**Kick-off: remote-controlled tracked forestry skidder**

Thinning contractors on steep ground need a small skidder that goes where a cabbed machine is too wide or too dangerous. The operator walks beside it with a radio control, pulls felled trees to the trail and drags them out with one end off the ground.

Targets:
- Main rope: 60 kN on the first layer, at 0.35 m/s or more, with 65 m of working reach.
- Second rope, pulling forward to help the machine up steep trails: 18 kN on the first layer, 50 m of reach.
- Carry 1000 kg of log end while travelling.
- Travel at 8 km/h on level ground.
- Transport size 2950 mm long, 1570 mm wide and 1650 mm high. Dry mass 2550 kg.
- At least 240 mm of clearance between the tracks. Mean ground pressure below 50 kPa with the log carried.
- Take the customers' own 8 mm choker chains (EN 818-2).
- 12 V electrical system.

It works all year in mud, rain, bark and stones. Nobody is on board, so a lost radio link or a pressed stop must bring everything to rest. The rope must not be able to pull the machine over.

We expect to build 15 a year, to order. This is a middle-priced machine: cost matters, but a breakdown in the forest costs the customer more.

We are a small forestry machine builder with the usual machining, cutting, forming, welding and finishing. Foundries, forges, moulders, gear cutters and heat treaters are within reach, as are dealers in engines, hydraulics and controls.

## Design

**What the rope does to the machine**

The main rope sets nearly everything. At 60 kN one leg runs down to the winch at about 31° below level, and the other may run to a log close behind at 45°. Together they press the rear sheave with 74 kN, almost straight down. Carrying the log is mild by comparison.

Power follows from the same rope. 60 kN at 0.4 m/s is 24 kW, and about three quarters of the engine's power reaches the drum, so I choose a 36 kW diesel.

**Fitting between the tracks**

Two 300 mm belts inside 1570 mm leave 970 mm. Each side needs a 127 mm housing for the sliding idler, which leaves a body 710 mm wide. Everything stands in one row: cooler, engine, pumps, tanks above the pumps, and the main winch at the rear. The forward winch sits in a box on the nose, held by four bolts. With the box on, the machine is 224 mm too long for transport, so the box comes off: its three hoses part at quick couplings, and its encoder's lead at the plug.

The hull is welded S355: 12.7 mm sides, a 9.5 mm floor and three hoops of 50.8 mm square tube. Cast side frames would save welding, but 15 a year will not pay for patterns. So structural pieces are flat plate, sawn tube or simple bends, with turned parts where something rotates. Doors and decks are 2.28 mm DC01 sheet, punched or laser-cut, bent and powder-coated.

**Tracks that grip by friction**

A mechanical gearbox would have to pass the winch and steer as well. Hydrostatic drive needs only hoses: one pump for each track, and a 32 cm³ motor on a 20:1 wheel reducer with a spring-applied brake. Peak torque of 3.3 kN m at the belt's 326 mm radius gives 10 kN a side.

The driven wheel turns the belt by friction. The tensioner pushes with 17.5 kN, so each run carries 8.75 kN. At a friction of 0.3 over half a turn the tyre grips with 8.75 × (e^0.94 − 1) = 13.7 kN, more than the 10 it needs. The belt then loads the wheel with about 27.5 kN. I take solid tyres rated at 2900 kg, because a punctured air tyre would drop the track. They are heavy, and the weight of machine and log comes on top of the belt's load, so a hard-driven rear tyre can pass its rating of 28.4 kN. So the controller caps the drive torque, log or no log, and steep climbs lean more on the forward rope. The cap is set once the rear tyres have been weighed with a log on.

A screw tensioner is cheaper but cannot give when a stone enters the track. A 50 mm ram yields at 140 bar, or 27.5 kN. In reverse the tight run passes round the idler, and this limit cuts the grip to about 8.4 kN. I accept that for reversing, but braking nose-down has no more, and 16.8 kN holds 3940 kg only up to 26°. So the controller stops the tracks at 20° nose-down, where the slope takes 13.2 kN. Wet trials have to confirm that angle or lower it.

The idler stands 216 mm outboard of its slide and twists it. Flat acetal pads, 120 by 64 mm, therefore span the slide's faces, with shims to suit the tube as rolled.

**Lifting and anchoring at the rear**

One upright butt plate carries the log end, and a wear-steel blade along its foot digs in as an anchor. On a single hinge the plate would turn through the full 84° of its swing. Two 420 mm arms with two links above make a parallelogram and keep it upright. The blade's edge travels from 405 mm above ground to 156 mm below.

Plate, linkage and log weigh about 1380 kg, so lifting takes 13.5 kN × 0.42 m = 5.7 kN m. The rope's own 9.8 kN towards the drum adds at most 4.1 kN m. Two 80/40 cylinders at 180 bar pull 136 kN on at least 150 mm, or 20 kN m. At full rope pull about 30 kN m acts on the arms. The cylinders' valves hold 300 bar, which is 34 kN m.

The sheave rides on a square mast with 250 mm of lift, and swivels to follow the log. Its 63 mm ram pushes 56 kN and holds 93 kN, so it holds the full rope load but cannot raise it.

**A narrow drum**

With the plate raised, the rope runs about 880 mm from the drum to the swivel. From a drum 200 mm wide it would arrive at up to 6° and pile up at one side. A drum 98 mm wide keeps it within 3° without a spooling gear, or about 4° with the plate fully lowered, where the run is shorter. The price is ten layers for 80 m of 12 mm rope, and falling pull as the drum fills. Those layers squeeze the core, so it is 31.75 mm thick between 38.1 mm flanges. I estimate 280 MPa in it, still to be tested.

The 30:1 reducer lies inside the drum. A snatch on its brake may reach 11 kN m. Twelve M16 bolts on a 200 mm circle, each with at least 69 kN of preload, hold 12 × 69 × 0.15 × 0.1 = 12.4 kN m by friction. Two 16 mm dowels back them up. The clamped faces must therefore stay free of paint. The drum's seats are milled after welding, since welding would pull them out of line.

**Hoses, control and stopping**

Travel hoses run along the floor through windows in the bulkheads. The lift and mast hoses pass beside the drum and through the rear wall, and the mast's two hang in a loop for the plate's swing.

The engine, pumps, motors, reducers, cylinders, radio and controller are bought. Our own relay board puts two relays in series, held in by separate channels through three stop buttons and the receiver. When either drops, the pumps centre and every brake closes.

A tilt sensor guards against the rope. When the hull leans 3° from its attitude with a slack rope, the winch stops and pays out. Until the blade is down, the main winch is held to 10 kN. On a slope it must be held to less, which isn't in the model yet.

**Building and servicing it**

The hull is welded and painted first. Then come the travel drives and idlers, engine, cooler and pumps, main winch, tanks, electrics, butt plate, nose box and covers. The tracks go on last, with their wheels. Doors lift off two pegs each. The main drum lifts out upwards once the tool box, rear deck, battery tray and the hoses and leads above it are off.

**Check against the brief**

- Main pull: met by the winch alone, 7.25 kN m / 0.120 m = 60 kN without a break, and 61 kN at its peak. At the pump's 312 bar a 50 cm³ motor would pull only 55 kN, so I take one of 56 cm³. A 6 t hook is rated for 59 kN, so I take a grade 10 hook for 6.7 t, which is 66 kN. The rope's breaking load has still to be specified. A full drum pulls only 34 kN. The machine itself cannot yet stand a level pull of 60 kN, as the point on overturning shows.
- Main rope speed and reach: met, 0.42 m/s on the first layer, and about 75 m with five turns kept on the drum.
- Forward rope: met, 2.1 kN m / 0.112 m = 18.8 kN and about 56 m. A full drum gives 15 kN.
- Log end of 1000 kg: met by the lift; the rear tyres, loaded by belt and log together, and the nose's hold on the ground when dragging uphill are to be tested. The log hangs 0.69 m behind the drive axle, so the slope at which it lifts the nose must be worked out first; the 30° nose-up cut-out ignores it.
- Speed: met without margin, 6.8 rad/s × 0.326 m = 8.0 km/h.
- Width: met exactly, 1570 mm. Height: met exactly, 1650 mm with the mast down; raised, the fork reaches about 1725 mm.
- Length: met only with the nose box off, 2810 mm with the plate raised. With the box on it is 3174 mm. Whether the box may travel separately is for the buyer to say.
- Mass: missed. My tally is about 2850 kg dry, 12 % over. Solid tyres and thick drum flanges are the main causes. Nothing cheap saves 300 kg, so I ask the buyer whether 2850 will do.
- Clearance: met on hard ground, 266 mm under the hull sides at the drive axle with the tyres pressed down by 8 mm. Once the cleats have sunk in, about 230 mm is left, a miss. If the buyer needs 240 mm in mud too, the axle tube and the hull side's land round it must shrink.
- Ground pressure: met, 3940 kg × 9.81 / (2 × 0.3 × 1.48 m²) = 44 kPa on average, once the cleats have sunk in.
- Choker chains: met, six slots 11 mm wide and 45 mm deep.
- 12 V: met, one 12 V rail from battery and alternator feeds everything.
- Mud, rain, bark and stones: not shown. Below a friction of 0.24 the tyre slips in its belt at full torque; if muddy trials find less, the wheel needs a positive drive.
- Stops and lost radio: to be tested.
- Overturning: missed, and the weakest point of the design. I estimate that with the blade merely resting on level ground the nose lifts from 30 kN astern, and a track from 17 kN to the side. Sinking the blade in hardly changes that: the rope leaves about 1.0 m above the blade's edge, so a level pull of 60 kN tips with 60 kN m, and the weight holds only 30 kN m. The full 60 kN needs the blade sunk in, the pull in line and a rope outlet well under 0.5 m above that edge. Otherwise the cut-out ends it. In every pose the controller must keep the pull under a limit worked out for the slope, which takes an angle sensor on the swivel. The low outlet, the pull limits for each slope and the sensor's place are still to be worked out. The model below has none of them, and they hold up its release.
- Price: not costed; the parts list must be priced before release.

design.py (build123d, millimetres) builds the pieces and their assembly, and ends with product, the parts list, where each made piece names the folder of its shop programs. Its other words: bodies: what moves as one, the first standing still; joins: how the copies of a body hold; joints: a tree, each at 0 in the pose drawn; stops: copies that meet at the end of a range; loops: pins that close a linkage; couples: gears, screws, belts and cables; followers: pushed along until they touch; rolls: how it runs on the floor; cables: drawn only; order: each copy with the way it comes from, and how far; show: about six seconds of the product at work; along: threaded on before the wire is fixed; digs: goes into the ground; yearly: how many are made in a year; spec: the ratings, loads, sizes and flows of such a product; drives: what moves each axis; tools: tool points with their payload; tolerances: datums, sizes and fits that matter, by piece. Part 1 of 6:

FILE: design.py
"""A radio-controlled tracked forestry skidder.

x runs from the front hoop to the butt plate, the left side is -y, the ground is z = 0.
"""
from functools import cache
from math import acos, asin, atan2, cos, degrees, dist, hypot, pi, radians, sin, tan

from build123d import *


# ---------------------------------------------------------------- stock and standards
INCH = 25.4
T2, T3, T5, T6, T8, T10, T13, T16, T19, T25, T38 = 2.28, 3.04, 4.76, 6.35, 7.94, 9.53, 12.7, 15.88, 19.05, 25.4, 38.1
BEND_R = {T2: 2.5, T3: 4, T5: 6, T6: 10, T10: 24, T13: 25}  # inside radius for each sheet
PITCH = {3: 0.5, 4: 0.7, 6: 1, 8: 1.25, 10: 1.5, 12: 1.75, 14: 1.5, 16: 2, 18: 1.5, 20: 2.5, 22: 1.5, 30: 2, 33: 2, 48: 2}
CLEAR = {3: 3.4, 4: 4.5, 6: 6.6, 8: 9, 10: 11, 12: 13.5, 16: 17.5, 20: 22}
RIVET_NUT, SINK = {4: (6, 9), 6: (9, 13), 8: (11, 16), 10: (13, 20)}, 0.5  # by thread: hole, length as set; countersunk head
SAE_A, SAE_B = (82.55, 106.4, 11.1, 10), (101.6, 146, 14.3, 12)  # ISO 3019-1 two-bolt flanges: pilot, bolt spacing, hole, thread
SAE_5_OUTSIDE, SAE_5_PILOT, SAE_5_CIRCLE = 356, 314.3, 333.4  # SAE J617 flywheel housing
FLYWHEEL_PILOT, FLYWHEEL_CIRCLE, FLYWHEEL_DEPTH = 241.3, 222.25, 30.2  # SAE J620 size 7 1/2, below the housing's face
SPLINE_AF = 20
X, Y, Z = Vector(1, 0, 0), Vector(0, 1, 0), Vector(0, 0, 1)
SIDES = (-1, 1)  # left, right

# ---------------------------------------------------------------- hull and frame
HALF = 355  # half the body's width
TUBE, TUBE_WALL = 2 * INCH, 4
INNER = HALF - TUBE
HOOP_X = (0, 825, 2115)
HOOP_TOP = (1380, 1650, 1650)
POST_FOOT = (406, 500, 500)
PAD, PAD_Z, PAD_BOLTS, POST_BOLT_Z = (38, 145), 1105, 104, (1370, 1480)  # fixing points for attachments
BELLY, SILL, NOSE_RUN = 310, 605, 88
FLOOR_TOP, FLOOR_HALF = BELLY + T10, HALF - T13
WALL_X = HOOP_X[2] + T19  # outer face of the rear wall
FRONT_WALL_X = 20
EYE_Y, EYE_ROD, EYE_SPAN, EYE_LEG, EYE_ROOT = 255, 11 / 16 * INCH, 64, 100, (85, 352)  # the legs lie level, in line with the pull
SIDE_GUARD = (51, 690, 396, SILL)
HATCH_X, HATCH = (600, 1300), (380, 180)  # belly openings
HATCH_BOLTS = [(x, y) for x in (-150, 150) for y in (-112, 112)]
FLOOR_DRAIN, FLOOR_DRAIN_X, FLOOR_DRAIN_Y = 20, (170, 2080), 307  # rain runs out ahead of the cooler and under the main winch
ROPE_WINDOW = (116, 780)  # width, foot
HOSE_HOLE, WALL_HOSE_Y, LIFT_HOSE_Z, MAST_HOSE_Z = 30, 100, (1205, 1155), (1055, 1105)
DRUM_HOSE_Y = (-160, 112)  # left and right: where the hoses to that wall pass the main drum, clear of its flanges and rope clamps
MAST_LOOP, MAST_LOOP_STEP = (2195, 645), 20  # where the mast's hoses, one inside the other, leave the wall for the plate
ARM_LEAD_AT, NOSE_LEAD_AT = (-190, 500), (320, 848)  # sensor leads through the rear wall and the cooler's cheek
BULKHEAD_TOP, BULKHEAD_WINDOWS, BULKHEAD_WINDOW_Z = (460, 540), [(-260, -130), (-75, 75), (130, 260)], (332, 400)
STRINGER_WIDTH, STRINGER_Z = 80, 445

# ---------------------------------------------------------------- rails, doors, decks
RAIL, RAIL_WALL, RAIL_HEIGHT = INCH, 2.5, 77
RAIL_TOP = (1296, 1355)  # front bay, rear bay
BAY_LENGTH = [HOOP_X[k + 1] - HOOP_X[k] - TUBE for k in (0, 1)]
BAY_X = [HOOP_X[k + 1] - BAY_LENGTH[k] / 2 for k in (0, 1)]
BACKING_Y = HALF - RAIL - T5
DOOR_FOOT, DOOR_FLANGE = 610, 20
DOOR_TOP = [top - RAIL_HEIGHT - 7 for top in RAIL_TOP]
DOOR_WIDTH = [length - 8 for length in BAY_LENGTH]
DOOR_SCREW_IN, DOOR_SCREW_DOWN, DOOR_SCREW_LOW = 38, 27, 672
DOOR_LOCK_X, PEG_IN, PEG_Z, PEG_D, PEG_LIFT = (0, 78), 24, 642, 8, 5.5  # a door hangs on two pegs, and lifts off them
RAIL_SCREW_X, RAIL_SCREW_Z = (1655, 1790), RAIL_TOP[1] - RAIL_HEIGHT / 2  # stop spare fixing holes
MESH_D, MESH_PITCH, MESH_ROW = 9, 20, 17
MESH_FOOT, MESH_MARGIN = 815, 58
HANDLE_IN, HANDLE_DOWN, HANDLE_SPAN = 132, 70, 140
PORT_AT, PORT_D = (167, 1047), 76  # port in the front doors: the exhaust on the left, plugged on the right
WINDOW_AT, WINDOW = (528, 1116), (94, 106, 12)  # hand hole in the rear doors
DECK_RISE, DECK_HALF = 28, 353
DECK_X = ((54, 577), (881, 1666))
BEARER_X, BEARER_LENGTH, BEARER_LEG = (245, 1340), 195, 88
BEARER_SCREWS, BEARER_LOCK, LOCK_Y = (80, 165), 28, 290
DOOR_STUD, DECK_STUD, LID_STUD = 12, 18, 16  # the locks' threaded lengths
HOOD_FOOT, HOOD_KNEE, HOOD_HALF = (579, RAIL_TOP[0]), (672, 1597), HALF - 9.5
HOOD_SCREW_X, LEDGE_LENGTH = (715, 800), 135
HOOD_SCREW_UP, BATTEN = (65, 275), (45, 290)  # along the hood's slope
SLOT, SLOT_PITCH, SLOT_ROW = (9, 26), 24, 30
GUARD_FOOT, GUARD_EDGE, GUARD_SCREW_Z = 1360, [(345, 0), (345, 160), (235, 240)], (1400, 1500)
PANEL_Z, PANEL_HALF, NOTCH = (1150, 1326), 300, (178, 251, 1202)  # upper front panel and its hose notch
GRILLE_Z, GRILLE_D, GRILLE_PITCH, GRILLE_ROW = (460, 730), 12, 15, 13
BOX_X, BOX_HEIGHT, LID_RIM = (1672, 2110), 175, 32
LID_NOTCH = BEND_R[T3] + T3 + 2
BOX_SCREW_X = (1720, 2060)
CATCH_Y, CATCH_Z, CATCH_SPAN = -22, 1493, 22
TREAD, TREAD_RISE, TREAD_PITCH, TREAD_ROWS = 22, 2.2, 56, (52, 112)
RIM_TREAD, RIM_TREAD_DOWN = (9, 1.5, 1.5), 22.5  # size, rise, radius: smaller on the lid's rim, to clear the brake's die
FENCE_X, FENCE_HEIGHT, FENCE_SCREW_X, FENCE_SCREW_Z = (1330, 1666), 107, (1360, 1636), 11

# ---------------------------------------------------------------- running gear
TRACK_Y, TRACK_WIDTH = 635, 300
TYRE_R, TYRE_WIDTH = 320, 180  # solid tyre 7.00-12, 640 across, as the taut belt squeezes it
RIM_R, RIM_LIP, RIM_WIDTH, RIM_WALL = 154, 31.5, 5 * INCH, 6  # rim 5.00S-12
BELT, CLEATS = 12, 50
CLEAT_HEIGHT, CLEAT_SEAT, CLEAT_BOLT_Y = 38, 18, 124
HORN_HEIGHT, HORN_FACE, HORN_BACK = 60, 98, 147
TENON, TENON_DEPTH, TENON_PLAY, BELT_PINCH = 30, 4, 0.6, 1  # a horn's tenon passes the belt and seats in its cleat
AXLE_Z = TYRE_R + BELT + CLEAT_HEIGHT
IDLER_X, DRIVE_X = 530, 2010
WHEELBASE = DRIVE_X - IDLER_X
WHEEL_CIRCLE, WHEEL_PILOT, WHEEL_DISC, WHEEL_THREAD, WHEEL_HOLE = 205, 161, 10, 18, 21.5  # agricultural hub 6 x 205, M18 x 1.5
WHEEL_FACE = TRACK_Y + 1
GUIDE, HOUSING, SLIDE = 4 * INCH, 5 * INCH, 3.5 * INCH  # square tubes
GUIDE_WALL, HOUSING_WALL, SLIDE_WALL = 5.9, T10, T8
WEAR_PAD, PAD_SPIGOT = (60, 4.6), (20, 6)  # between telescoping tubes
PAD_SHIM = 2  # a pack under each of the mast's pads, made up from 0.5 to 3.5 for 0.2 of play a side on the tubes as rolled, and again as the pad wears
SLIDE_PAD, SLIDE_PAD_CHAMFER, SLIDE_SPIGOT, SLIDE_SPIGOT_PITCH = (120, 64, 7), 2, 10, 60  # as wide as the slide's flat
SLIDE_Y, SLIDE_X, HOUSING_X, SLIDE_PAD_X = HALF + HOUSING / 2, (470, 1110), (700, 1075), (770, 1005)
TENSION_STROKE, SLACKEN, TAKE_UP = 150, 115, 5  # the ram stands 115 out, which leaves 35 for a belt that stretches
RAM_DEAD = 175  # a ram's closed length less its stroke
TENSION_RAM, MAST_RAM = (50, 28), (63, 35)  # bore, rod
ANCHOR_X = SLIDE_X[1] + T19 + RAM_DEAD + TENSION_STROKE + SLACKEN
TENSION_HOLE_Z = 490
HUB_Y, HUB_LENGTH, HUB_FLANGE_D = 575, 120, 240
BEARING_32010, BEARING_AT, SHIM = (50, 80, 20), (12, 88), 1  # the shim sets their end float
SHAFT_M5, BORE_N7, TIGHT = 0.02, -0.03, 0.09  # seats of bearing rings that turn, and the press fit of bushes and caps, on the diameter
SHAFT_G6 = -0.02  # seat of an inner ring that stands still
PILOT_PLAY = 0.6  # of a spigot in a laser-cut hole
SEAL, AXLE_BAR, AXLE_TAIL, CAP_DEPTH = (60, 80, 10), 2.75 * INCH, 50, 29
TAP_DEPTH = 26  # M12 in the ends of pins and axles
KEEPER_D = 55
THRUST_KEEPER = T13  # thickness of the keepers that carry an end load, on the idlers' axles and on the king pin
AXLE_TUBE, AXLE_TUBE_LENGTH, AXLE_WEEP = (6.5 * INCH, 7.94), 135, 10
DRIVE_Y = HALF + AXLE_TUBE_LENGTH + T19
DRIVE_FLANGE, DRIVE_CIRCLE, DRIVE_PILOT = (312, 18), 272, 145
TRAVEL_BRAKE_AT, WINCH_BRAKE_AT = (50, 38), (0, -58)  # brake release ports in the reducers' input faces, beside their motors
AXLE_WINDOW = [(35, -47, 25), (61, -15, 30), (61, 46, 11), (12, 62, 30)]  # half the hull's opening for motor and brake hoses, about the axle
BEAM_X, BEAM_FOOT, BEAM_HEIGHT = (1020, 1660), 332, 8 * INCH
OUTRIGGER_X, OUTRIGGER_Z = (1080, 1600), AXLE_Z + (HOUSING + GUIDE) / 2
ROLLER_X, ROLLER_R, ROLLER_WIDTH = (1130, 1340, 1550), 100, 80
TYRE_SINK = 8  # under the machine's weight; the rollers stand so much higher, and share the load only then
ROLLER_Z = CLEAT_HEIGHT + BELT + TYRE_SINK + ROLLER_R

# ---------------------------------------------------------------- butt plate and rope roller
PIVOT_X, PIVOT_Z, LINK_RISE = 2195, 440, 606
ARM, ARM_ANGLE, ARM_R = 420, 38, 45
LIFT_STROKE, LIFT_SWING = 320, 84  # the cylinders' own ends stop the arms both ways
LIFT_BASE, LIFT_PISTON, LIFT_GLAND = 85, 45, 50  # along a cylinder, from its base eye
LINK_Y, CYLINDER_Y, CYLINDER_Z = 270, 175, 1250
EYE_WIDTH, FORK_GAP = 37, 38.6
FORK = FORK_GAP + 2 * T13
BIG_PIN, SMALL_PIN, PIN_PLAY, BUSH_D = 40, 30, 0.25, 50  # the play lets a pin pass two welded lugs
PIN_HEAD, GREASE_AT = 8, 26  # the grease way's outlet below the head
ARM_TUBE, ARM_TUBE_WALL, ARM_TUBE_AT = 3 * INCH, T8, 220
ARM_SENSOR_Y = -100  # on the face of that tube which looks to the hull
LUG_REACH = PIVOT_X - WALL_X
RIB_TIES = [(-20, 120), (-20, LINK_RISE - 120)]
RIB_BOLT_AT = (8, LINK_RISE - 125)  # a fixing point in the plate's ribs, below the link's pin
PIN_X, PIN_Z = PIVOT_X + ARM * cos(radians(ARM_ANGLE)), PIVOT_Z + ARM * sin(radians(ARM_ANGLE))
PLATE_X, PLATE_FOOT = PIN_X + ARM_R + 1, 420
BLADE_Z, BLADE_HALF, BLADE_HEIGHT, BLADE_BEVEL = 405, 642, 150, 12
PLATE_EDGE = [(648, 70), (705, 558), (590, 965), (290, 965), (255, 1015), (210, 1015), (210, 785)]  # the sheave swings in the notch
PLATE_BEAM, PLATE_BEAM_Y, PLATE_BEAM_Z = (1.25 * INCH, 4 * INCH, 5), 630, (620, 885, 1140)
RACK_Z, RACK_OFF, RACK_HEIGHT, RACK_PITCH, RACK_SLOT = PLATE_BEAM_Z[1] + PLATE_BEAM[1] / 2, 54, 85, 70, (11, 45)
ROD_END, ROD_END_THREAD, LINK_BAR = 110, 40, 1.5 * INCH
MAST_GUIDE, MAST, MAST_WALL = 5 * INCH, 4 * INCH, T10  # telescoping square tubes
MAST_X, MAST_GUIDE_Z, MAST_Z, MAST_STROKE = PLATE_X - MAST_GUIDE / 2, (448, 1050), (470, 1060), 250
MAST_RAM_AT, MAST_RAM_TURN, MAST_PORTS = (22, -127), 25, (290, 340)  # from the mast's axis; its ports look forward and in
PILOT_PIPE_AT, PILOT_PIPE_Z = (14, -52), (175, 247, 327)  # on that ram's outer side: foot, test point and head
MAST_PAD_Z, COLLAR_LEG = (752, 1015), 25  # the pads sit in the guide, each row backed by a collar
SHOE_SLOPE, WEEP = 15, (42, 8)  # the guide's closed foot rises to the front; its drain hole, from the axis
ROLLER_GUARD, ROLLER_GUARD_Y = [(0, 1120), (0, 1435), (-165, 1435, 20), (-165, 1290, 20)], 217
SHEAVE_R, SHEAVE_WIDTH, SHEAVE_RISE = 90, 34, 95
SHEAVE_BEARING = (40, 68, 38)  # SL04 5008
ROPE_GROOVE = (50, 18, 6.4, 2)  # DIN 15061 for 12 mm rope: opening angle, depth, root radius, lip radius
GUARD_ROLLER, GUARD_SLEEVE = (52, 36), (0.75 * INCH, 3)  # keeps the rope in its groove
GUARD_RISE = SHEAVE_R + GUARD_ROLLER[0] / 2 + 2
THROAT_D, THROAT_GAP, THROAT_HEIGHT, THROAT_SLEEVE = 60, 15, 207, 40  # two upright rollers lead the rope across the swivel's axis
THROAT_Y, FORK_HALF, CHEEK_FRONT, ROOF_X = (THROAT_D + THROAT_GAP) / 2, 70, THROAT_D / 2 + 4, (-40, 80)
KING_PIN, KING_COLLAR, KING_SPIGOT, KING_BUSH_D, KING_FLANGE = 72, (107, 15), 40, 80, (100, 5)
SWIVEL_BOSS, BOSS_SPIGOT, BOSS_GREASE_AT = (107, 135), 98, 68
BOSS_SEAT = BOSS_SPIGOT + 0.1
BOSS_WAIST, BUSH_ROOM = 74, 2  # the boss's bore between its bushes, and the room under the flanged one
FORK_Z = MAST_Z[1] + SWIVEL_BOSS[1] + KING_FLANGE[1] + KING_COLLAR[1]
KING_LENGTH = SWIVEL_BOSS[1] + KING_FLANGE[1] + 0.5
SHEAVE_TRAIL = 115  # behind the swivel's axis, so that the log's pull steers the fork
SHEAVE_X, SHEAVE_Z = MAST_X + SHEAVE_TRAIL, FORK_Z + T25 + SHEAVE_RISE

# ---------------------------------------------------------------- winches
CAN_D, CAN_END, CAN_PLAY = 160, 182, 0.06  # the reducer's turning case, which centres the drum
SPINDLE_FLANGE, HUB_BACK = 35, 35.2  # from the drive cheek: the reducer's fixed flange, and the back of its turning one
PILOT_F8, PILOT_LEAD_IN, SEAT_LEAD_IN = 0.08, 1, 0.5  # the main reducer's pilot, H8/f8 in its cheek
DOWEL, DOWEL_TAP = (16, 40), (8, 12)  # ISO 8735: two key the main reducer to its cheek, and are drawn by their threads
DOWEL_SOCKET = (16.3, 28)  # they are pressed into the cheek, and slide into the spindle, which its pilot has centred
CROWN, CHEEK_HOLD_CIRCLE = 105, 280  # a cheek's top, above the drum's axis; four holes hold the main drive cheek while its seat is milled
DRUM_START, DRUM_GAP, UNIT_BOLTS = 50, 34, 111
LAND, LAND_ROOM, HOLD_IN = 1, 4, 12  # seats milled into the welded drum, which is held by four holes in each rim
CORE_FACE = DRUM_START - LAND  # where a drum's drive flange begins
WELD_ROOT, WELD_BEVEL = 4, 30  # of a core's ends
STUB_D, STUB_SPIGOT, STUB_PLAY, STUB_FLANGE, STUB_CIRCLE, STUB_FILLET = 50, (70, 16), 0.03, (136, 14), 104, 4
ANCHOR_RISE, ANCHOR_SLOT = 10, 18  # the rope's end passes the end flange by a slot just above the core
CLAMP_TURNS, TAIL_TURN = (12, 26, 40), 52  # degrees from there to its three clamps and to its tip
ANCHOR_TURN = 30  # the drums stand with their clamps above the bearing cheeks
CLAMP_HEIGHT, CLAMP_HEEL, CLAMP_LIFT = 22, (18, 28), 3
MAIN_X, MAIN_WIDTH, TRACTION_WIDTH = 1865, 98, 130
# Ten layers wound on at the full pull press the main core to 280 MPa and bend its flanges to 215 MPa; the traction core takes 270 MPa.
# Each reducer has its own mounting: the spindle's flange on the drive cheek, with its pilot in the cheek's seat, and the hub's flange on the drum.
MAIN = dict(
    at=(MAIN_X, CORE_FACE + T38 + MAIN_WIDTH / 2, 720), foot=FLOOR_TOP, base=200, back=HOOP_X[2] - MAIN_X,
    core=9 * INCH, wall=1.25 * INCH, length=MAIN_WIDTH, flange=480, t=T38, rope=12, layers=10, lead=36,
    spindle=236, spindle_circle=200, seat=150, pilot_play=PILOT_F8, crown=135, hub=320, hub_circle=280, bolts=12, thread=16, tap=30,
)
TRACTION = dict(
    at=(-172, CORE_FACE + T19 + TRACTION_WIDTH / 2, 935), foot=725 + T16, base=150, back=160,
    core=8.5 * INCH, wall=0.75 * INCH, length=TRACTION_WIDTH, flange=326, t=T19, rope=8, layers=5, lead=26,
    spindle=196, spindle_circle=166, seat=134 + PILOT_PLAY, pilot_play=PILOT_PLAY, crown=CROWN, hub=280, hub_circle=254, bolts=6, thread=12, tap=TAP_DEPTH,
)
UNIT_HEIGHT, ENCODER, ENCODER_FEET = 42, (80, 38), [(0, -47), (0, 47)]  # an encoder caps each bearing unit
PRESSER_AT, PRESSER_ARM, PRESSER_BASE, PRESSER_D = (-123, -263), 225, (78, 74), 60  # its pivot, from the main drum's axis
ROPE_R = SHEAVE_R - ROPE_GROOVE[1] + MAIN["rope"] / 2 + 0.5
HOOK_X, HOOK_Z, HOOK_DROP = SHEAVE_X + ROPE_R, FORK_Z - 15, 1000
MOTOR_LENGTH, MOTOR_FLANGE, MOTOR_PORT = 148, 14, (28, 62, -95)

# ---------------------------------------------------------------- nose box
NOSE_X, NOSE_HALF, NOSE_Z, NOSE_RIM = -372, 305, (725, 1140), 30
NOSE_WALL_X, NOSE_LUG_Y = NOSE_X + T25, 301.5
NOSE_SIDE_Y, NOSE_SHIM = NOSE_LUG_Y - T16, 9.5  # shim packs take up what the welded lugs stray
NOSE_BOLT_X, NOSE_BOLT_Z = -30, (765, 1100)
COVER_X, COVER_FOOT, COVER_SCREWS = (-345, -62), 757, [(-322, 782), (-82, 782)]
GUSSET_Y, FAIRLEAD_X, FAIRLEAD_Z, FAIRLEAD_D = 108, -397, (775, 838), 1.5 * INCH
GUSSET_PLAY = 1.5  # in the frame's plasma-cut window
CHEEK_Y, PANE_Z, PANE, WASHER = (125, 272), 875, 4, 1.6
FAIRLEAD_AXLE = 5 / 8 * INCH
FAIRLEAD_BUSH, FAIRLEAD_TOP = (0.75 * INCH, INCH), FAIRLEAD_Z[1] + 24
SIDE_ROLLER_D, SIDE_ROLLER_X, SIDE_ROLLER_Y = 35, NOSE_X + T25 / 2, 86  # keep the rope between the drum's flanges
ELBOW_NOTCH, FLOOR_SLOT_Y = (-215, 185, 262), (-261, -225, -189, -153, -93, -57, -21, 15, 51, 87, 183, 219, 255)

# ---------------------------------------------------------------- engine bay
BED, BED_X, BED_Y = 2.5 * INCH, (110, 900), 240
BED_TOP = FLOOR_TOP + BED + T13
MOUNT_X, MOUNT_HEIGHT, FOOT_DROP, FOOT = (450, 800), 55, 120, 12
BELL_X, CRANK_Z = 930, BED_TOP + MOUNT_HEIGHT + FOOT_DROP
FAN_X, FAN_RISE, FAN_R = -630, 190, 190
COOLER_X, COOLER_BOLT_X = 130, 256
COOLER_HALF, COOLER_Z = 255, (60, 650)
BAFFLE_X, BAFFLE_SCREWS, BAFFLE_HOSES = 205, [(286, 600), (286, 1120)], [(320, 470), (320, 900)]  # parts the cooler's fresh air from its exhaust
ADAPTER, PUMP_LENGTH, PUMP_FLANGE, PUMP_PORTS = 16, 170, 16, (62, 112)
PUMP_X = [BELL_X + ADAPTER + k * PUMP_LENGTH for k in range(4)]
STAY_Z, STAY_MOUNT = 470, (1518, 75)  # two rubber mounts carry the far end of the row of pumps
CHARGE_LOOP_Y = (-135, -118, -118)  # the charge hoses loop from pump to pump, the first one round the stay's edge
SHELF_X, SHELF_Z, SHELF_BOLT_Y = (1010, 1560), 800, (-240, -40, 40, 240)
TANK_X, TANK_Y, TANK_HALF, TANK_HEIGHT = (1035, 1535), 140, 130, 410  # oil on the right, fuel on the left, 50 l each
TANK_TOP, TANK_SIDE, BOSS_HEIGHT = SHELF_Z + T5 + TANK_HEIGHT, TANK_HALF - 4, 16
OIL_PORTS, FUEL_PORTS = [(1170, 210), (1100, 85), (1100, 200)], [(1455, -150), (1295, -140)]  # filler, return, leak oil; filler, pick-up
PICKUP_GAP, PICKUP_BAFFLES = 10, 140  # the pick-up stands in the middle of the floor, between two baffles
DRAIN_X, SUCTION_AT, SIGHT_AT = 1120, (1480, 110), (1450, TANK_TOP - 90)
CLEAN_X, CLEAN_D, CLEAN_CIRCLE, CLEAN_COVER, GASKET, GASKET_SQUEEZE = (1300, 1148), 130, 162, 190, 2, 0.3
BATTERY, BATTERY_AT, STRAP_FOOT = (353, 175, 190), (1875, 227), 40  # case L5
STRAP_PAD, PAD_SQUEEZE = 3, 0.6
TRAY_X, TRAY_Y, TRAY_Z, TRAY_BOLTS = 1600, (120, 334), 980, [(165, 1040), (270, 1040)]
TRAY_POST, TRAY_POST_FOOT = (OUTRIGGER_X[1] + (T13 + INCH) / 2, BATTERY_AT[1]), 410
EARTH_AT, EARTH_X, LUG = (265, 1265), 870, 2  # earth points on the rear wall and on the right engine bed
VALVE_AT, VALVE_BOLT, BRAKE_VALVE_AT, BRAKE_VALVE_BOLT = (1290, -240), 145, (1250, 250), 70
CLEANER_Z, CLEANER_BOLT_Y = 1445, 70
MANIFOLD_AT, INLET_AT, TAIL_PIPE = (-330, 175, 350), (-195, -140, 375), 60
ELECTRICS_Y, ELECTRICS_X, ELECTRICS_Z = -215, 1720, (1000, 1280)
ELECTRICS_BOLTS = [(-172, 1030), (-172, 1170)]
CASE, CASE_AT = (150, 150, 76), (2023, 1116)
CONTROLLER_AT, RECEIVER_AT, TILT_AT, AERIAL_AT = (1835, 1085), (1835, 1225), (2040, 1250), (1150, 250)
BOARD, BOARD_HOLES = (112, 112, 1.6), [(x, y) for x in (-50, 50) for y in (-50, 50)]
SUPPLY_AT, SUPPLY_PEGS = (-37.5, -40), (12.3, 6, 3)  # Molex Mega-Fit header: its pegs' spacing, offset from pin 1, hole
ISOLATOR_AT, FUSE_AT, FUSE, FUSE_FEET = (965, 1116), -52, (26, 56, 22), [(0, -36), (0, 36)]
START_AT, START_BOX, START_FEET = (-25, -105), (56, 50, 28), [(-37, 0), (37, 0)]
STOP_X, STOP_BOX, STOP_FEET, LEAD_HOLE = (120, 2045), (72, 64, 55), [(-45, 0), (45, 0)], 13  # stop buttons outside, on the right rails


# ---------------------------------------------------------------- drawing helpers
def ring(count, circle, start=0):
    """Points on a bolt circle."""
    turns = [radians(start + k * 360 / count) for k in range(count)]
    return [(circle / 2 * cos(a), circle / 2 * sin(a)) for a in turns]


def row(count, pitch):
    """Evenly spaced values about zero."""
    return [(k - (count - 1) / 2) * pitch for k in range(count)]


def mirrored(points):
    """The right half of an outline, completed by its left half."""
    return points + [(-p[0], *p[1:]) for p in reversed(points)]


def contour(points):
    """A face from its corners; a third number is that corner's radius."""
    face = Face(Wire.make_polygon([p[:2] for p in points]))
    for x, y, r in (p for p in points if len(p) == 3):
        face = face.fillet_2d(r, [face.vertices().sort_by_distance((x, y, 0))[0]])
    return face


def folded(path, t, r=None):
    """The section of a bent sheet that lies to the left of path."""
    r = r or BEND_R[t]
    legs = [(Vector(b) - Vector(a)).normalized() for a, b in zip(path, path[1:])]
    near, far = [], []
    for point, a, b in zip(path, [legs[0], *legs], [*legs, legs[-1]]):
        shifted = Vector(point) + Z.cross(a + b) * (t / (1 + a.dot(b)))
        turn = a.cross(b).Z
        radii = [] if abs(turn) < 1e-6 else [r + t, r][:: 1 if turn > 0 else -1]
        near.append((*point, *radii[:1]))
        far.append((shifted.X, shifted.Y, *radii[1:]))
    return contour(near + far[::-1])


def pierce(points, d):
    """Round holes in the open sketch."""
    with Locations(*points):
        Circle(d / 2, mode=Mode.SUBTRACT)


def window(x0, x1, y0, y1, r, mode=Mode.SUBTRACT):
    """A rectangle with round corners in the open sketch."""
    with Locations(((x0 + x1) / 2, (y0 + y1) / 2)):
        RectangleRounded(abs(x1 - x0), abs(y1 - y0), r, mode=mode)


def block(x0, x1, y0, y1, z0, z1, r=0, mode=Mode.ADD):
    """A block in the open part, with its edges rounded by r."""
    solid = Solid.make_box(x1 - x0, y1 - y0, z1 - z0, Plane((x0, y0, z0)))
    add(solid.fillet(r, solid.edges()) if r else solid, mode=mode)


def rod(start, way, d, length, mode=Mode.ADD):
    """A cylinder in the open part."""
    add(Solid.make_cylinder(d / 2, length, Plane(start, z_dir=way)), mode=mode)


def drill(holes):
    """Holes in the open part, each (mouth, direction, diameter, depth)."""
    add([Solid.make_cylinder(d / 2, depth, Plane(mouth, z_dir=way)) for mouth, way, d, depth in holes], mode=Mode.SUBTRACT)


def nut_seats(seats):
    """Countersunk holes for rivet nuts in the open part, each (mouth, direction, thread, wall)."""
    for mouth, way, d, wall in seats:
        r = RIVET_NUT[d][0] / 2
        rod(mouth, way, 2 * r, wall, Mode.SUBTRACT)
        add(Solid.make_cone(r + SINK, r, SINK, Plane(mouth, z_dir=way)), mode=Mode.SUBTRACT)


def hexagon(af, z0, z1, mode=Mode.ADD):
    """A hexagon along z in the open part."""
    face = Face(Wire.make_polygon([(x, y, z0) for x, y in ring(6, af / cos(pi / 6))]))
    extrude(face, amount=z1 - z0, dir=Z, mode=mode)


def spin(profile):
    """A profile of (radius, z) revolved about z in the open part."""
    revolve(Plane.XZ * contour(profile), Axis.Z)


def prism(face, plane, start, end, mode=Mode.ADD):
    """A face laid on a plane and extruded between two offsets in the open part."""
    extrude(plane.offset(start) * face, amount=end - start, dir=plane.z_dir, mode=mode)


def sieve(face, points, hole):
    """A level face with the wire `hole` punched at all points."""
    z = face.center().Z
    return Face(face.outer_wire(), [*face.inner_wires(), *(hole.moved(Pos(x, y, z)) for x, y in points)])


def perforate(part, points, hole, t):
    """Punches the largest upper face of a bent sheet in the open part."""
    flat = part.faces().filter_by(lambda face: face.normal_at().Z > 0.999).sort_by(SortBy.AREA)[-1]
    extrude(flat, amount=t, dir=-Z, mode=Mode.SUBTRACT)
    extrude(sieve(flat, points, hole), amount=t, dir=-Z)


def staggered(width, y0, y1, pitch, step):
    """Rows of points about x = 0, every second row set off by half a pitch."""
    count = int(width // pitch) + 1
    return [(x, y0 + k * step) for k in range(int((y1 - y0) // step) + 1) for x in row(count - k % 2, pitch)]


def plate(points, t, holes=()):
    """A flat plate with round holes, given as (points, diameter)."""
    with BuildPart() as part:
        with BuildSketch():
            add(contour(points))
            for centres, d in holes:
                pierce(centres, d)
        extrude(amount=t)
    return part.part


def mesh_panel(points, screws, holes, hole):
    """A flat perforated sheet with its screw holes."""
    with BuildPart() as part:
        extrude(sieve(sieve(contour(points), screws, Wire.make_circle(CLEAR[6] / 2)), holes, hole), amount=T2, dir=Z)
    return part.part


def oblong(x0, x1, y0, y1, *r):
    return [(x0, y0, *r), (x1, y0, *r), (x1, y1, *r), (x0, y1, *r)]


def box_tube(w, h, wall, length, holes=(), seats=()):
    """A length of rectangular hollow section along z."""
    with BuildPart() as part:
        with BuildSketch():
            RectangleRounded(w, h, 1.5 * wall)
            RectangleRounded(w - 2 * wall, h - 2 * wall, 0.5 * wall, mode=Mode.SUBTRACT)
        extrude(amount=length)
        if holes:
            drill(holes)
        nut_seats(seats)
    return part.part


def pipe(d, wall, length):
    with BuildPart() as part:
        with BuildSketch():
            Circle(d / 2)
            Circle(d / 2 - wall, mode=Mode.SUBTRACT)
        extrude(amount=length)
    return part.part


def turned(profile, holes=()):
    with BuildPart() as part:
        spin(profile)
        if holes:
            drill(holes)
    return part.part


# ================================================================ hull and frame
def make_hull_side():
    foot, rear = POST_FOOT[1], HOOP_X[2] + TUBE
    with BuildPart() as part:
        with BuildSketch():
            add(contour([
                (0, POST_FOOT[0]), (NOSE_RUN, BELLY), (rear, BELLY), (rear, foot), (HOOP_X[2], foot), (HOOP_X[2], SILL),
                (HOOP_X[1] + TUBE, SILL), (HOOP_X[1] + TUBE, foot), (HOOP_X[1], foot), (HOOP_X[1], SILL), (TUBE, SILL), (TUBE, POST_FOOT[0]),
            ]))
            with Locations((DRIVE_X, AXLE_Z)):
                Circle(96)  # land for the axle tube
                add(contour(mirrored(AXLE_WINDOW)), mode=Mode.SUBTRACT)
            pierce([(ANCHOR_X - 40, TENSION_HOLE_Z)], HOSE_HOLE)  # tensioner hose
        extrude(amount=T13)
    return part.part


NOSE = Plane((0, 0, POST_FOOT[0]), x_dir=(NOSE_RUN, 0, BELLY - POST_FOOT[0]), z_dir=(POST_FOOT[0] - BELLY, 0, NOSE_RUN))
STRAP_BOLTS = [(BATTERY_AT[0] + s * (BATTERY[0] / 2 + STRAP_FOOT - 12), BATTERY_AT[1]) for s in SIDES]
VALVE_BOLTS = [(VALVE_AT[0] + s * VALVE_BOLT, VALVE_AT[1]) for s in SIDES]
BRAKE_VALVE_BOLTS = [(BRAKE_VALVE_AT[0] + s * BRAKE_VALVE_BOLT, BRAKE_VALVE_AT[1]) for s in SIDES]
WALL_HOSES = [(s * WALL_HOSE_Y, z) for s in SIDES for z in LIFT_HOSE_Z] + [(-WALL_HOSE_Y, z) for z in MAST_HOSE_Z]
BELLY_BOLTS = [(x + u, v) for x in HATCH_X for u, v in HATCH_BOLTS]


def make_floor():
    tip = NOSE.from_local_coords((9, 0, 0))
    with BuildPart() as part:
        prism(folded([(tip.X, tip.Z), (NOSE_RUN, BELLY), (WALL_X, BELLY)], T10), Plane.XZ, -FLOOR_HALF, FLOOR_HALF)
        with BuildSketch(Plane.XY.offset(BELLY)):
            with Locations(*[(x, 0) for x in HATCH_X]):
                RectangleRounded(*HATCH, 30)
            with Locations(*[(x, y) for x in FLOOR_DRAIN_X for y in row(3, FLOOR_DRAIN_Y)]):
                Circle(FLOOR_DRAIN / 2)
        extrude(amount=T10, mode=Mode.SUBTRACT)
        drill([((x, y, BELLY), Z, 8, T10) for x, y in VALVE_BOLTS + BRAKE_VALVE_BOLTS + BELLY_BOLTS])
        rise, run = POST_FOOT[0] - BELLY, NOSE_RUN
        middle = (POST_FOOT[0] - EYE_ROOT[1] + T10 / 2 * run / hypot(rise, run)) * hypot(rise, run) / rise
        with BuildSketch(NOSE):
            with Locations(*[(middle, s * EYE_Y + u) for s in SIDES for u in row(2, EYE_SPAN)]):
                RectangleRounded((EYE_ROD * hypot(rise, run) + T10 * run) / rise + 0.6, EYE_ROD + 0.2, 6)  # the towing eyes' legs pass aslant
        extrude(amount=T10, mode=Mode.SUBTRACT)
    return part.part


def make_side_guard():
    return plate(oblong(*SIDE_GUARD), T3)


def make_bulkhead():
    """Ties the left and right outriggers together; the hoses pass its windows."""
    low, high = BULKHEAD_TOP
    with BuildPart() as part:
        with BuildSketch():
            add(contour(mirrored([(FLOOR_HALF, FLOOR_TOP), (FLOOR_HALF, high), (300, high), (200, low, 40)])))
            for span in BULKHEAD_WINDOWS:
                window(*span, *BULKHEAD_WINDOW_Z, 20)
        extrude(amount=T13)
    return part.part


def make_axle_stringer():
    """Backs the hull side over the drive axle, from the rear bulkhead to the rear wall."""
    return plate(oblong(OUTRIGGER_X[1] + T13 / 2, HOOP_X[2], -STRINGER_WIDTH / 2, STRINGER_WIDTH / 2), T13)


def make_belly_cover():
    return plate(oblong(-HATCH[0] / 2 - 25, HATCH[0] / 2 + 25, -HATCH[1] / 2 - 45, HATCH[1] / 2 + 45, 30), T10, [(HATCH_BOLTS, CLEAR[8])])


def make_towing_eye():
    with BuildPart() as part:
        with BuildLine():
            Line((EYE_SPAN / 2, 0), (EYE_SPAN / 2, EYE_LEG))
            CenterArc((0, EYE_LEG), EYE_SPAN / 2, 0, 180)
            Line((-EYE_SPAN / 2, EYE_LEG), (-EYE_SPAN / 2, 0))
        with BuildSketch(Plane((EYE_SPAN / 2, 0, 0), z_dir=Y)):
            Circle(EYE_ROD / 2)
        sweep()
    return part.part


def make_rear_wall():
    top, (width, low) = RAIL_TOP[1] - TUBE, ROPE_WINDOW
    with BuildPart() as part:
        with BuildSketch():
            add(contour(mirrored([(FLOOR_HALF, FLOOR_TOP), (FLOOR_HALF, POST_FOOT[2]), (INNER, POST_FOOT[2]), (INNER, top), (width / 2, top), (width / 2, low, 40)])))
            pierce(WALL_HOSES, HOSE_HOLE)
            pierce([ARM_LEAD_AT], LEAD_HOLE)
            pierce(ELECTRICS_BOLTS, 8)
            pierce([*TRAY_BOLTS, EARTH_AT], 10)
        extrude(amount=T19)
    return part.part


PANEL_SCREWS = [(s * (PANEL_HALF - 16), z) for s in SIDES for z in (PANEL_Z[0] + 18, PANEL_Z[1] - 20)]
GRILLE_SCREWS = [(s * (PANEL_HALF - 16), GRILLE_Z[1] - 30) for s in SIDES] + [(y, GRILLE_Z[0] + 18) for y in row(3, 238)]


def make_front_wall():
    with BuildPart() as part:
        with BuildSketch():
            add(contour(oblong(-INNER, INNER, POST_FOOT[0] + TUBE, HOOP_TOP[0] - TUBE)))
            window(-268, 268, GRILLE_Z[0] + 30, GRILLE_Z[1] - 10, 12)  # cooling air
            window(-265, 265, 760, 1090, 20)
            window(NOTCH[0], NOTCH[1], NOTCH[2], PANEL_Z[1] - 10, 10)
            pierce(PANEL_SCREWS + GRILLE_SCREWS, 6)
        extrude(amount=T6)
    return part.part


def make_front_post():
    return box_tube(TUBE, TUBE, TUBE_WALL, HOOP_TOP[0] - TUBE - POST_FOOT[0])


PAD_BOLT_Z = [PAD_Z + u for u in row(2, PAD_BOLTS)]


def post(bolt_heights):
    """Drilled on both sides, so that it serves left and right."""
    seats = [((TUBE / 2, 0, z - POST_FOOT[1]), -X, 6, TUBE_WALL) for z in GUARD_SCREW_Z]
    seats += [((0, s * TUBE / 2, z - POST_FOOT[1]), -s * Y, 10, TUBE_WALL) for s in SIDES for z in bolt_heights]
    return box_tube(TUBE, TUBE, TUBE_WALL, HOOP_TOP[1] - TUBE - POST_FOOT[1], seats=seats)


def make_middle_post():
    return post([*PAD_BOLT_Z, *POST_BOLT_Z])


def make_rear_post():
    return post(PAD_BOLT_Z)


def make_post_pad():
    return plate(oblong(-PAD[0] / 2, PAD[0] / 2, -PAD[1] / 2, PAD[1] / 2, 4), T6, [([(0, u) for u in row(2, PAD_BOLTS)], CLEAR[10])])


def make_hoop_bar():
    """Top bar of a hoop, bevelled at both ends; +y is its upper side."""
    with BuildPart() as part:
        add(box_tube(TUBE, TUBE, TUBE_WALL, 2 * HALF))
        prism(contour([(-TUBE / 2, 0), (TUBE / 2, TUBE), (TUBE / 2, 2 * HALF - TUBE), (-TUBE / 2, 2 * HALF)]), Plane.YZ, -TUBE, TUBE, Mode.INTERSECT)
    return part.part


def make_hoop_cap():
    return plate(oblong(-TUBE / 2 + 0.5, TUBE / 2 - 0.5, -33, 33, 2), T3)


def make_cross_tube():
    return box_tube(TUBE, TUBE, TUBE_WALL, 2 * INNER)


def make_cleaner_beam():
    return box_tube(TUBE, TUBE, TUBE_WALL, 2 * INNER, seats=[((TUBE / 2, 0, INNER + s * CLEANER_BOLT_Y), -X, 8, TUBE_WALL) for s in SIDES])


def square_bar(size, length, holes=()):
    with BuildPart() as part:
        Box(size, size, length, align=(Align.CENTER, Align.CENTER, Align.MIN))
        if holes:
            drill(holes)
    return part.part


def make_front_ledge():
    return square_bar(T19, 2 * INNER)


def make_ledge_strip():
    """Covers the gap behind the nose box's lid."""
    return plate(oblong(COVER_X[1] + 4, FRONT_WALL_X - T19, -NOSE_LUG_Y, NOSE_LUG_Y), T6)


def make_front_rail():
    return box_tube(RAIL, RAIL, RAIL_WALL, BAY_LENGTH[0])


def make_rear_rail():
    """The two holes take the tool box; in the lower rails they face down and vent the tube."""
    start = HOOP_X[1] + TUBE
    return box_tube(RAIL, RAIL, RAIL_WALL, BAY_LENGTH[1], seats=[((0, RAIL / 2, x - start), -Y, 6, RAIL_WALL) for x in BOX_SCREW_X])


def backing(bay, lead=False):
    middle = -RAIL_HEIGHT / 2
    holes = [([(BEARER_X[bay] + u - BAY_X[bay], middle) for u in BEARER_SCREWS], CLEAR[8])]
    holes += [([(x - BAY_X[bay], middle) for x in RAIL_SCREW_X], 8)] * bay + [([(STOP_X[bay] - BAY_X[bay], middle)], LEAD_HOLE)] * lead
    return plate(oblong(-BAY_LENGTH[bay] / 2, BAY_LENGTH[bay] / 2, -RAIL_HEIGHT + 5, -5), T5, holes)


def make_front_backing():
    return backing(0)


def make_rear_backing():
    return backing(1)


def make_front_stop_backing():  # on the right, with a hole for the stop button's lead
    return backing(0, True)


def make_rear_stop_backing():
    return backing(1, True)


def make_stop_bracket():
    return plate(oblong(-56, 56, -32, 32, 4), T5, [(STOP_FEET, 4), ([(0, 0)], LEAD_HOLE)])


def door_screws(bay, upper):
    z = DOOR_TOP[bay] - DOOR_SCREW_DOWN if upper else DOOR_SCREW_LOW
    return [(s * (DOOR_WIDTH[bay] / 2 - DOOR_SCREW_IN), z) for s in SIDES]


def door_pegs(bay):
    return [(s * (DOOR_WIDTH[bay] / 2 - PEG_IN), PEG_Z) for s in SIDES]


def door_lock(bay):
    return DOOR_LOCK_X[bay], DOOR_TOP[bay] - DOOR_SCREW_DOWN


def door_head(bay):
    half, top = DOOR_WIDTH[bay] / 2 - 15, RAIL_TOP[bay] - RAIL_HEIGHT
    return plate(oblong(-half, half, top - 55, top), T10, [(door_screws(bay, True), 6), ([door_lock(bay)], 8)])


def make_front_door_head():
    return door_head(0)


def make_rear_door_head():
    return door_head(1)


def make_door_tab():
    """Takes a door's screw and its peg; it is turned over for the door's other end."""
    foot, peg = SILL - DOOR_SCREW_LOW, (DOOR_SCREW_IN - PEG_IN, PEG_Z - DOOR_SCREW_LOW)
    return plate([(-20, foot), (26, foot), (26, 16, 8), (-20, 16, 8)], T10, [([(0, 0), peg], 6)])


def make_hood_side():
    slots = [(x, z) for x, z in staggered(300, 1345, 1550, 22, 34) if 625 + (z - 1345) * 0.3 < x + 720 < 800]
    with BuildPart() as part:
        with BuildSketch():
            add(contour([HOOD_FOOT, (HOOP_X[1], HOOD_FOOT[1]), (HOOP_X[1], HOOD_KNEE[1]), (*HOOD_KNEE, 5)]))
            with Locations(*[(x + 720, z) for x, z in slots]):
                SlotOverall(30, 10, rotation=90, mode=Mode.SUBTRACT)
        extrude(amount=T3)
    return part.part


def make_hood_ledge():
    start = HOOP_X[1] - LEDGE_LENGTH
    return square_bar(RAIL, LEDGE_LENGTH, [((0, RAIL / 2, x - start), -Y, 6, RAIL) for x in HOOD_SCREW_X])


def make_hood_batten():
    return square_bar(T19, BATTEN[1] - BATTEN[0], [((0, T19 / 2, up - BATTEN[0]), -Y, 6, T19) for up in HOOD_SCREW_UP])


def make_nose_lug():
    return plate([(0, -26), (0, 26), (NOSE_BOLT_X - 26, 26, 12), (NOSE_BOLT_X - 26, -26, 12)], T13, [([(NOSE_BOLT_X, 0)], CLEAR[16])])


def make_engine_bed():
    holes = [((0, BED / 2, x - BED_X[0]), -Y, CLEAR[16], GUIDE_WALL) for x in MOUNT_X]
    return box_tube(BED, BED, GUIDE_WALL, BED_X[1] - BED_X[0], holes)


def make_bed_plate():
    return plate(oblong(*BED_X, -30, 30), T13, [([(x, 0) for x in (COOLER_BOLT_X, *MOUNT_X)], 12), ([(EARTH_X, 0)], 10)])


def make_bed_cap():
    return plate(oblong(3 - BED / 2, BED / 2 - 3, 3 - BED / 2, BED / 2 - 3, 6), T3)


def make_tank_bearer():
    leg = SHELF_Z - SILL + 60
    with BuildPart() as part:
        prism(folded([(FLOOR_HALF, -leg), (FLOOR_HALF, 0), (-FLOOR_HALF, 0), (-FLOOR_HALF, -leg)], T13), Plane.YZ, -35, 35)
        drill([((0, y, 0), -Z, 10, T13) for y in SHELF_BOLT_Y])
    return part.part

def make_battery_tray():
    """Bolted to the rear wall and to its post, so that it comes off before the main drum is lifted out."""
    wall = HOOP_X[2]
    with BuildPart() as part:
        prism(folded([(TRAY_X, 0), (wall, 0), (wall, 85)], T6), Plane.XZ, -TRAY_Y[1], -TRAY_Y[0])
        drill([((x, y, 0), Z, 6, T6) for x, y in STRAP_BOLTS] + [((wall, y, z - TRAY_Z), -X, CLEAR[10], T6) for y, z in TRAY_BOLTS])
        drill([((*TRAY_POST, 0), Z, CLEAR[10], T6)])
    return part.part


def make_tray_post():
    length = TRAY_Z - TRAY_POST_FOOT
    return square_bar(INCH, length, [((0, 0, length), -Z, 10, TAP_DEPTH)])


def make_battery_stop():
    return square_bar(T13, BATTERY[0] - 20)


def make_isolator_bracket():
    reach = ISOLATOR_AT[0] - HOOP_X[1] - TUBE
    taps = [(FUSE_AT, y) for _, y in FUSE_FEET] + [(START_AT[0] + x, START_AT[1]) for x, _ in START_FEET]
    return plate([(-reach, -135), (32, -135, 8), (32, 50, 8), (-reach, 50)], T6, [([(0, 0)], 24), ([(0, s * 30) for s in SIDES], 6), (taps, 4)])


def make_cooler_cheek():
    edge = oblong(BED_Y + BED / 2, FLOOR_HALF, FLOOR_TOP, RAIL_TOP[0] - RAIL_HEIGHT)
    return plate(edge, T5, [(BAFFLE_SCREWS, 6), (BAFFLE_HOSES, HOSE_HOLE), ([NOSE_LEAD_AT], LEAD_HOLE)])


def make_cooler_sill():
    return plate(oblong(BED / 2 - BED_Y, BED_Y - BED / 2, FLOOR_TOP, BED_TOP + COOLER_Z[0] - 3), T5)


def make_cooler_shield():
    """Goes over the cooler from above and closes the bay round it, up to the deck."""
    (near, far, deep), side, rail, top = NOTCH, BACKING_Y - 3, RAIL_TOP[0] - RAIL_HEIGHT, RAIL_TOP[0] + DECK_RISE - 6
    inner, outer, low, high = COOLER_HALF + 1, BAFFLE_SCREWS[0][0] + 14, BED_TOP + 10, BED_TOP + COOLER_Z[1] + 2
    leg = [(inner, high), (inner, low), (outer, low), (outer, rail), (side, rail), (side, top)]
    edge = [*leg, (far, top), (far, deep, 10), (near, deep, 10), (near, top), *mirrored(leg)[len(leg):]]
    return plate(edge, T2, [(mirrored(BAFFLE_SCREWS), CLEAR[6])])


def make_stay_shelf():
    (x, y), bulkhead = STAY_MOUNT, OUTRIGGER_X[1] - T13 / 2
    edge = [(x - 35, -y - 35, 15), (bulkhead, -y - 35), (bulkhead, y + 35), (x - 35, y + 35, 15)]
    return plate(edge, T13, [([(x, s * y) for s in SIDES], 12)])


def make_pump_stay():
    """Its fork is clamped under the gear pump's two bolts; its foot is z = 0 to T6."""
    face, axis, (x, y) = PUMP_X[3] + PUMP_FLANGE, CRANK_Z - STAY_Z, STAY_MOUNT
    with BuildPart() as part:
        prism(folded([(face, axis + 16), (face, 0), (x + 30, 0)], T6), Plane.XZ, -y - 30, y + 30)
        block(face - 1, face + T6 + 1, -40, 40, axis - 66, axis + 17, mode=Mode.SUBTRACT)
        drill([((face, s * SAE_A[1] / 2, axis), X, CLEAR[10], T6) for s in SIDES] + [((x, s * y, 0), Z, CLEAR[12], T6) for s in SIDES])
    return part.part


# ================================================================ doors, decks and covers
KEYHOLE = mirrored([(7, -7 - PEG_LIFT, 6.5), (7, -2, 4), (3, PEG_D / 2, 2.5)])  # about its peg


def handle_places(bay):
    return [(s * (DOOR_WIDTH[bay] / 2 - HANDLE_IN), DOOR_TOP[bay] - HANDLE_DOWN) for s in SIDES]


def handle_screws(bay):
    return [(x + u, z) for x, z in handle_places(bay) for u in row(2, HANDLE_SPAN)]


def door_mesh(bay):
    """The perforation, less the lands round the handles' screws and the door's opening."""
    def free(x, z):
        if bay == 0 and dist((x, z), PORT_AT) < PORT_D / 2 + 14:
            return False
        if bay == 1 and abs(x - WINDOW_AT[0]) < WINDOW[0] / 2 + 9 and abs(z - WINDOW_AT[1]) < WINDOW[1] / 2 + 9:
            return False
        return all(dist((x, z), screw) > 15 for screw in handle_screws(bay))

    field = staggered(DOOR_WIDTH[bay] - 2 * MESH_MARGIN, MESH_FOOT, DOOR_TOP[bay] - MESH_MARGIN + 6, MESH_PITCH, MESH_ROW)
    return [p for p in field if free(*p)]


def door(bay):
    """A lift-off door: its outer face is z = 0, and y is the height above the ground."""
    half = DOOR_WIDTH[bay] / 2
    section = folded([(half, -DOOR_FLANGE), (half, 0), (-half, 0), (-half, -DOOR_FLANGE)], T2)
    with BuildPart() as part:
        prism(section, Plane.XZ, -DOOR_TOP[bay], -DOOR_FOOT)
        with BuildSketch():
            with Locations(*door_screws(bay, True), *door_screws(bay, False), *handle_screws(bay)):
                Circle(CLEAR[6] / 2)
            with Locations(door_lock(bay)):
                Circle(CLEAR[8] / 2)
            with Locations(WINDOW_AT if bay else PORT_AT):
                RectangleRounded(*WINDOW) if bay else Circle(PORT_D / 2)
            with Locations(*door_pegs(bay)):
                add(contour(KEYHOLE))
        extrude(amount=-T2, mode=Mode.SUBTRACT)
        perforate(part, door_mesh(bay), Wire.make_circle(MESH_D / 2), T2)
    return part.part


def make_front_door():
    return door(0)


def make_rear_door():
    return door(1)


def deck(bay):
    start, end = DECK_X[bay]
    with BuildPart() as part:
        prism(folded([(DECK_HALF, -DECK_RISE), (DECK_HALF, 0), (-DECK_HALF, 0), (-DECK_HALF, -DECK_RISE)], T2), Plane.YZ, 0, end - start)
        drill([((BEARER_X[bay] + BEARER_LOCK - start, s * LOCK_Y, 0), -Z, CLEAR[8], T2) for s in SIDES])
        if bay:
            drill([((AERIAL_AT[0] - start, AERIAL_AT[1], 0), -Z, CLEAR[16], T2)])
            nut_seats([((x - start, DECK_HALF, FENCE_SCREW_Z - DECK_RISE), -Y, 4, T2) for x in FENCE_SCREW_X])
    return part.part


def make_front_deck():
    return deck(0)


def make_rear_deck():
    return deck(1)


def make_deck_bearer():
    drop = DECK_RISE - T2 + RAIL_HEIGHT / 2
    with BuildPart() as part:
        prism(folded([(BACKING_Y, -BEARER_LEG), (BACKING_Y, 0), (-BACKING_Y, 0), (-BACKING_Y, -BEARER_LEG)], T5), Plane.YZ, 0, BEARER_LENGTH)
        filler = FUEL_PORTS[0]
        with BuildSketch():
            with Locations((filler[0] - BEARER_X[1], filler[1])):
                RectangleRounded(110, 110, 20)  # over the fuel filler
        extrude(amount=-T5, mode=Mode.SUBTRACT)
        nut_seats([((BEARER_LOCK, s * LOCK_Y, 0), -Z, 8, T5) for s in SIDES])
        nut_seats([((x, s * BACKING_Y, -drop), -s * Y, 8, T5) for s in SIDES for x in BEARER_SCREWS])
    return part.part


HOOD_SLOPE = dist(HOOD_FOOT, HOOD_KNEE)
HOOD_FACE = Plane((HOOD_FOOT[0], 0, HOOD_FOOT[1]), x_dir=-Y, z_dir=(HOOD_FOOT[1] - HOOD_KNEE[1], 0, HOOD_KNEE[0] - HOOD_FOOT[0]))
HOOD_SLOTS = staggered(2 * HOOD_HALF - 70, 62, HOOD_SLOPE - 38, SLOT_PITCH, SLOT_ROW)
HOOD_SCREWS = [(x, s * (HOOD_HALF + 0.5 - RAIL / 2)) for s in SIDES for x in HOOD_SCREW_X]
BATTEN_Y = HOOD_HALF + 0.5 - T19 / 2
SLOPE_SCREWS = [(s * BATTEN_Y, up) for s in SIDES for up in HOOD_SCREW_UP]


def make_hood():
    """Its sloping face is z = 0, with y up the slope."""
    def local(x, y, z):
        return HOOD_FACE.to_local_coords(Vector(x, y, z))

    tail = local(HOOP_X[1] - 2, 0, HOOD_KNEE[1])
    down = local(0, 0, 0) - local(0, 0, 1)
    with BuildPart() as part:
        prism(folded([(tail.Y, tail.Z), (HOOD_SLOPE, 0), (4, 0)], T2), Plane.YZ, -HOOD_HALF, HOOD_HALF)
        drill([(local(x, y, HOOD_KNEE[1]), down, CLEAR[6], T2) for x, y in HOOD_SCREWS] + [((x, y, 0), -Z, CLEAR[6], T2) for x, y in SLOPE_SCREWS])
        perforate(part, HOOD_SLOTS, slot_wire(*SLOT), T2)
    return part.part


@cache
def slot_wire(width, height):
    with BuildSketch() as slot:
        SlotOverall(height, width, rotation=90)
    return slot.face().outer_wire()


GUARD_SLOT = (9, 50)
GUARD_SLOTS = [(x, y) for y, count in ((60, 24), (125, 24), (190, 20)) for x in row(count, SLOT_PITCH)]
GUARD_SCREWS = [(s * (HALF - TUBE / 2), z - GUARD_FOOT) for s in SIDES for z in GUARD_SCREW_Z]
GRILLE_MESH = staggered(520, GRILLE_Z[0] + 37, GRILLE_Z[1] - 15, GRILLE_PITCH, GRILLE_ROW)


def make_guard():
    return mesh_panel(mirrored(GUARD_EDGE), GUARD_SCREWS, GUARD_SLOTS, slot_wire(*GUARD_SLOT))


def make_grille():
    return mesh_panel(oblong(-PANEL_HALF, PANEL_HALF, *GRILLE_Z), GRILLE_SCREWS, GRILLE_MESH, Wire.make_circle(GRILLE_D / 2))


def make_front_panel():
    (low, high), (near, far, deep) = PANEL_Z, NOTCH
    edge = [(-PANEL_HALF, low, 3), (PANEL_HALF, low, 3), (PANEL_HALF, high, 3), (far, high), (far, deep, 10), (near, deep, 10), (near, high), (-PANEL_HALF, high, 3)]
    return plate(edge, T2, [(PANEL_SCREWS, CLEAR[6])])


# ---------------------------------------------------------------- tread-plate tool box
BOX_LENGTH, BOX_MID = BOX_X[1] - BOX_X[0], sum(BOX_X) / 2
LID_Z = RAIL_TOP[1] + BOX_HEIGHT + 2
LID = (BOX_LENGTH / 2 + 1 + T3, HALF + 1 + T3)
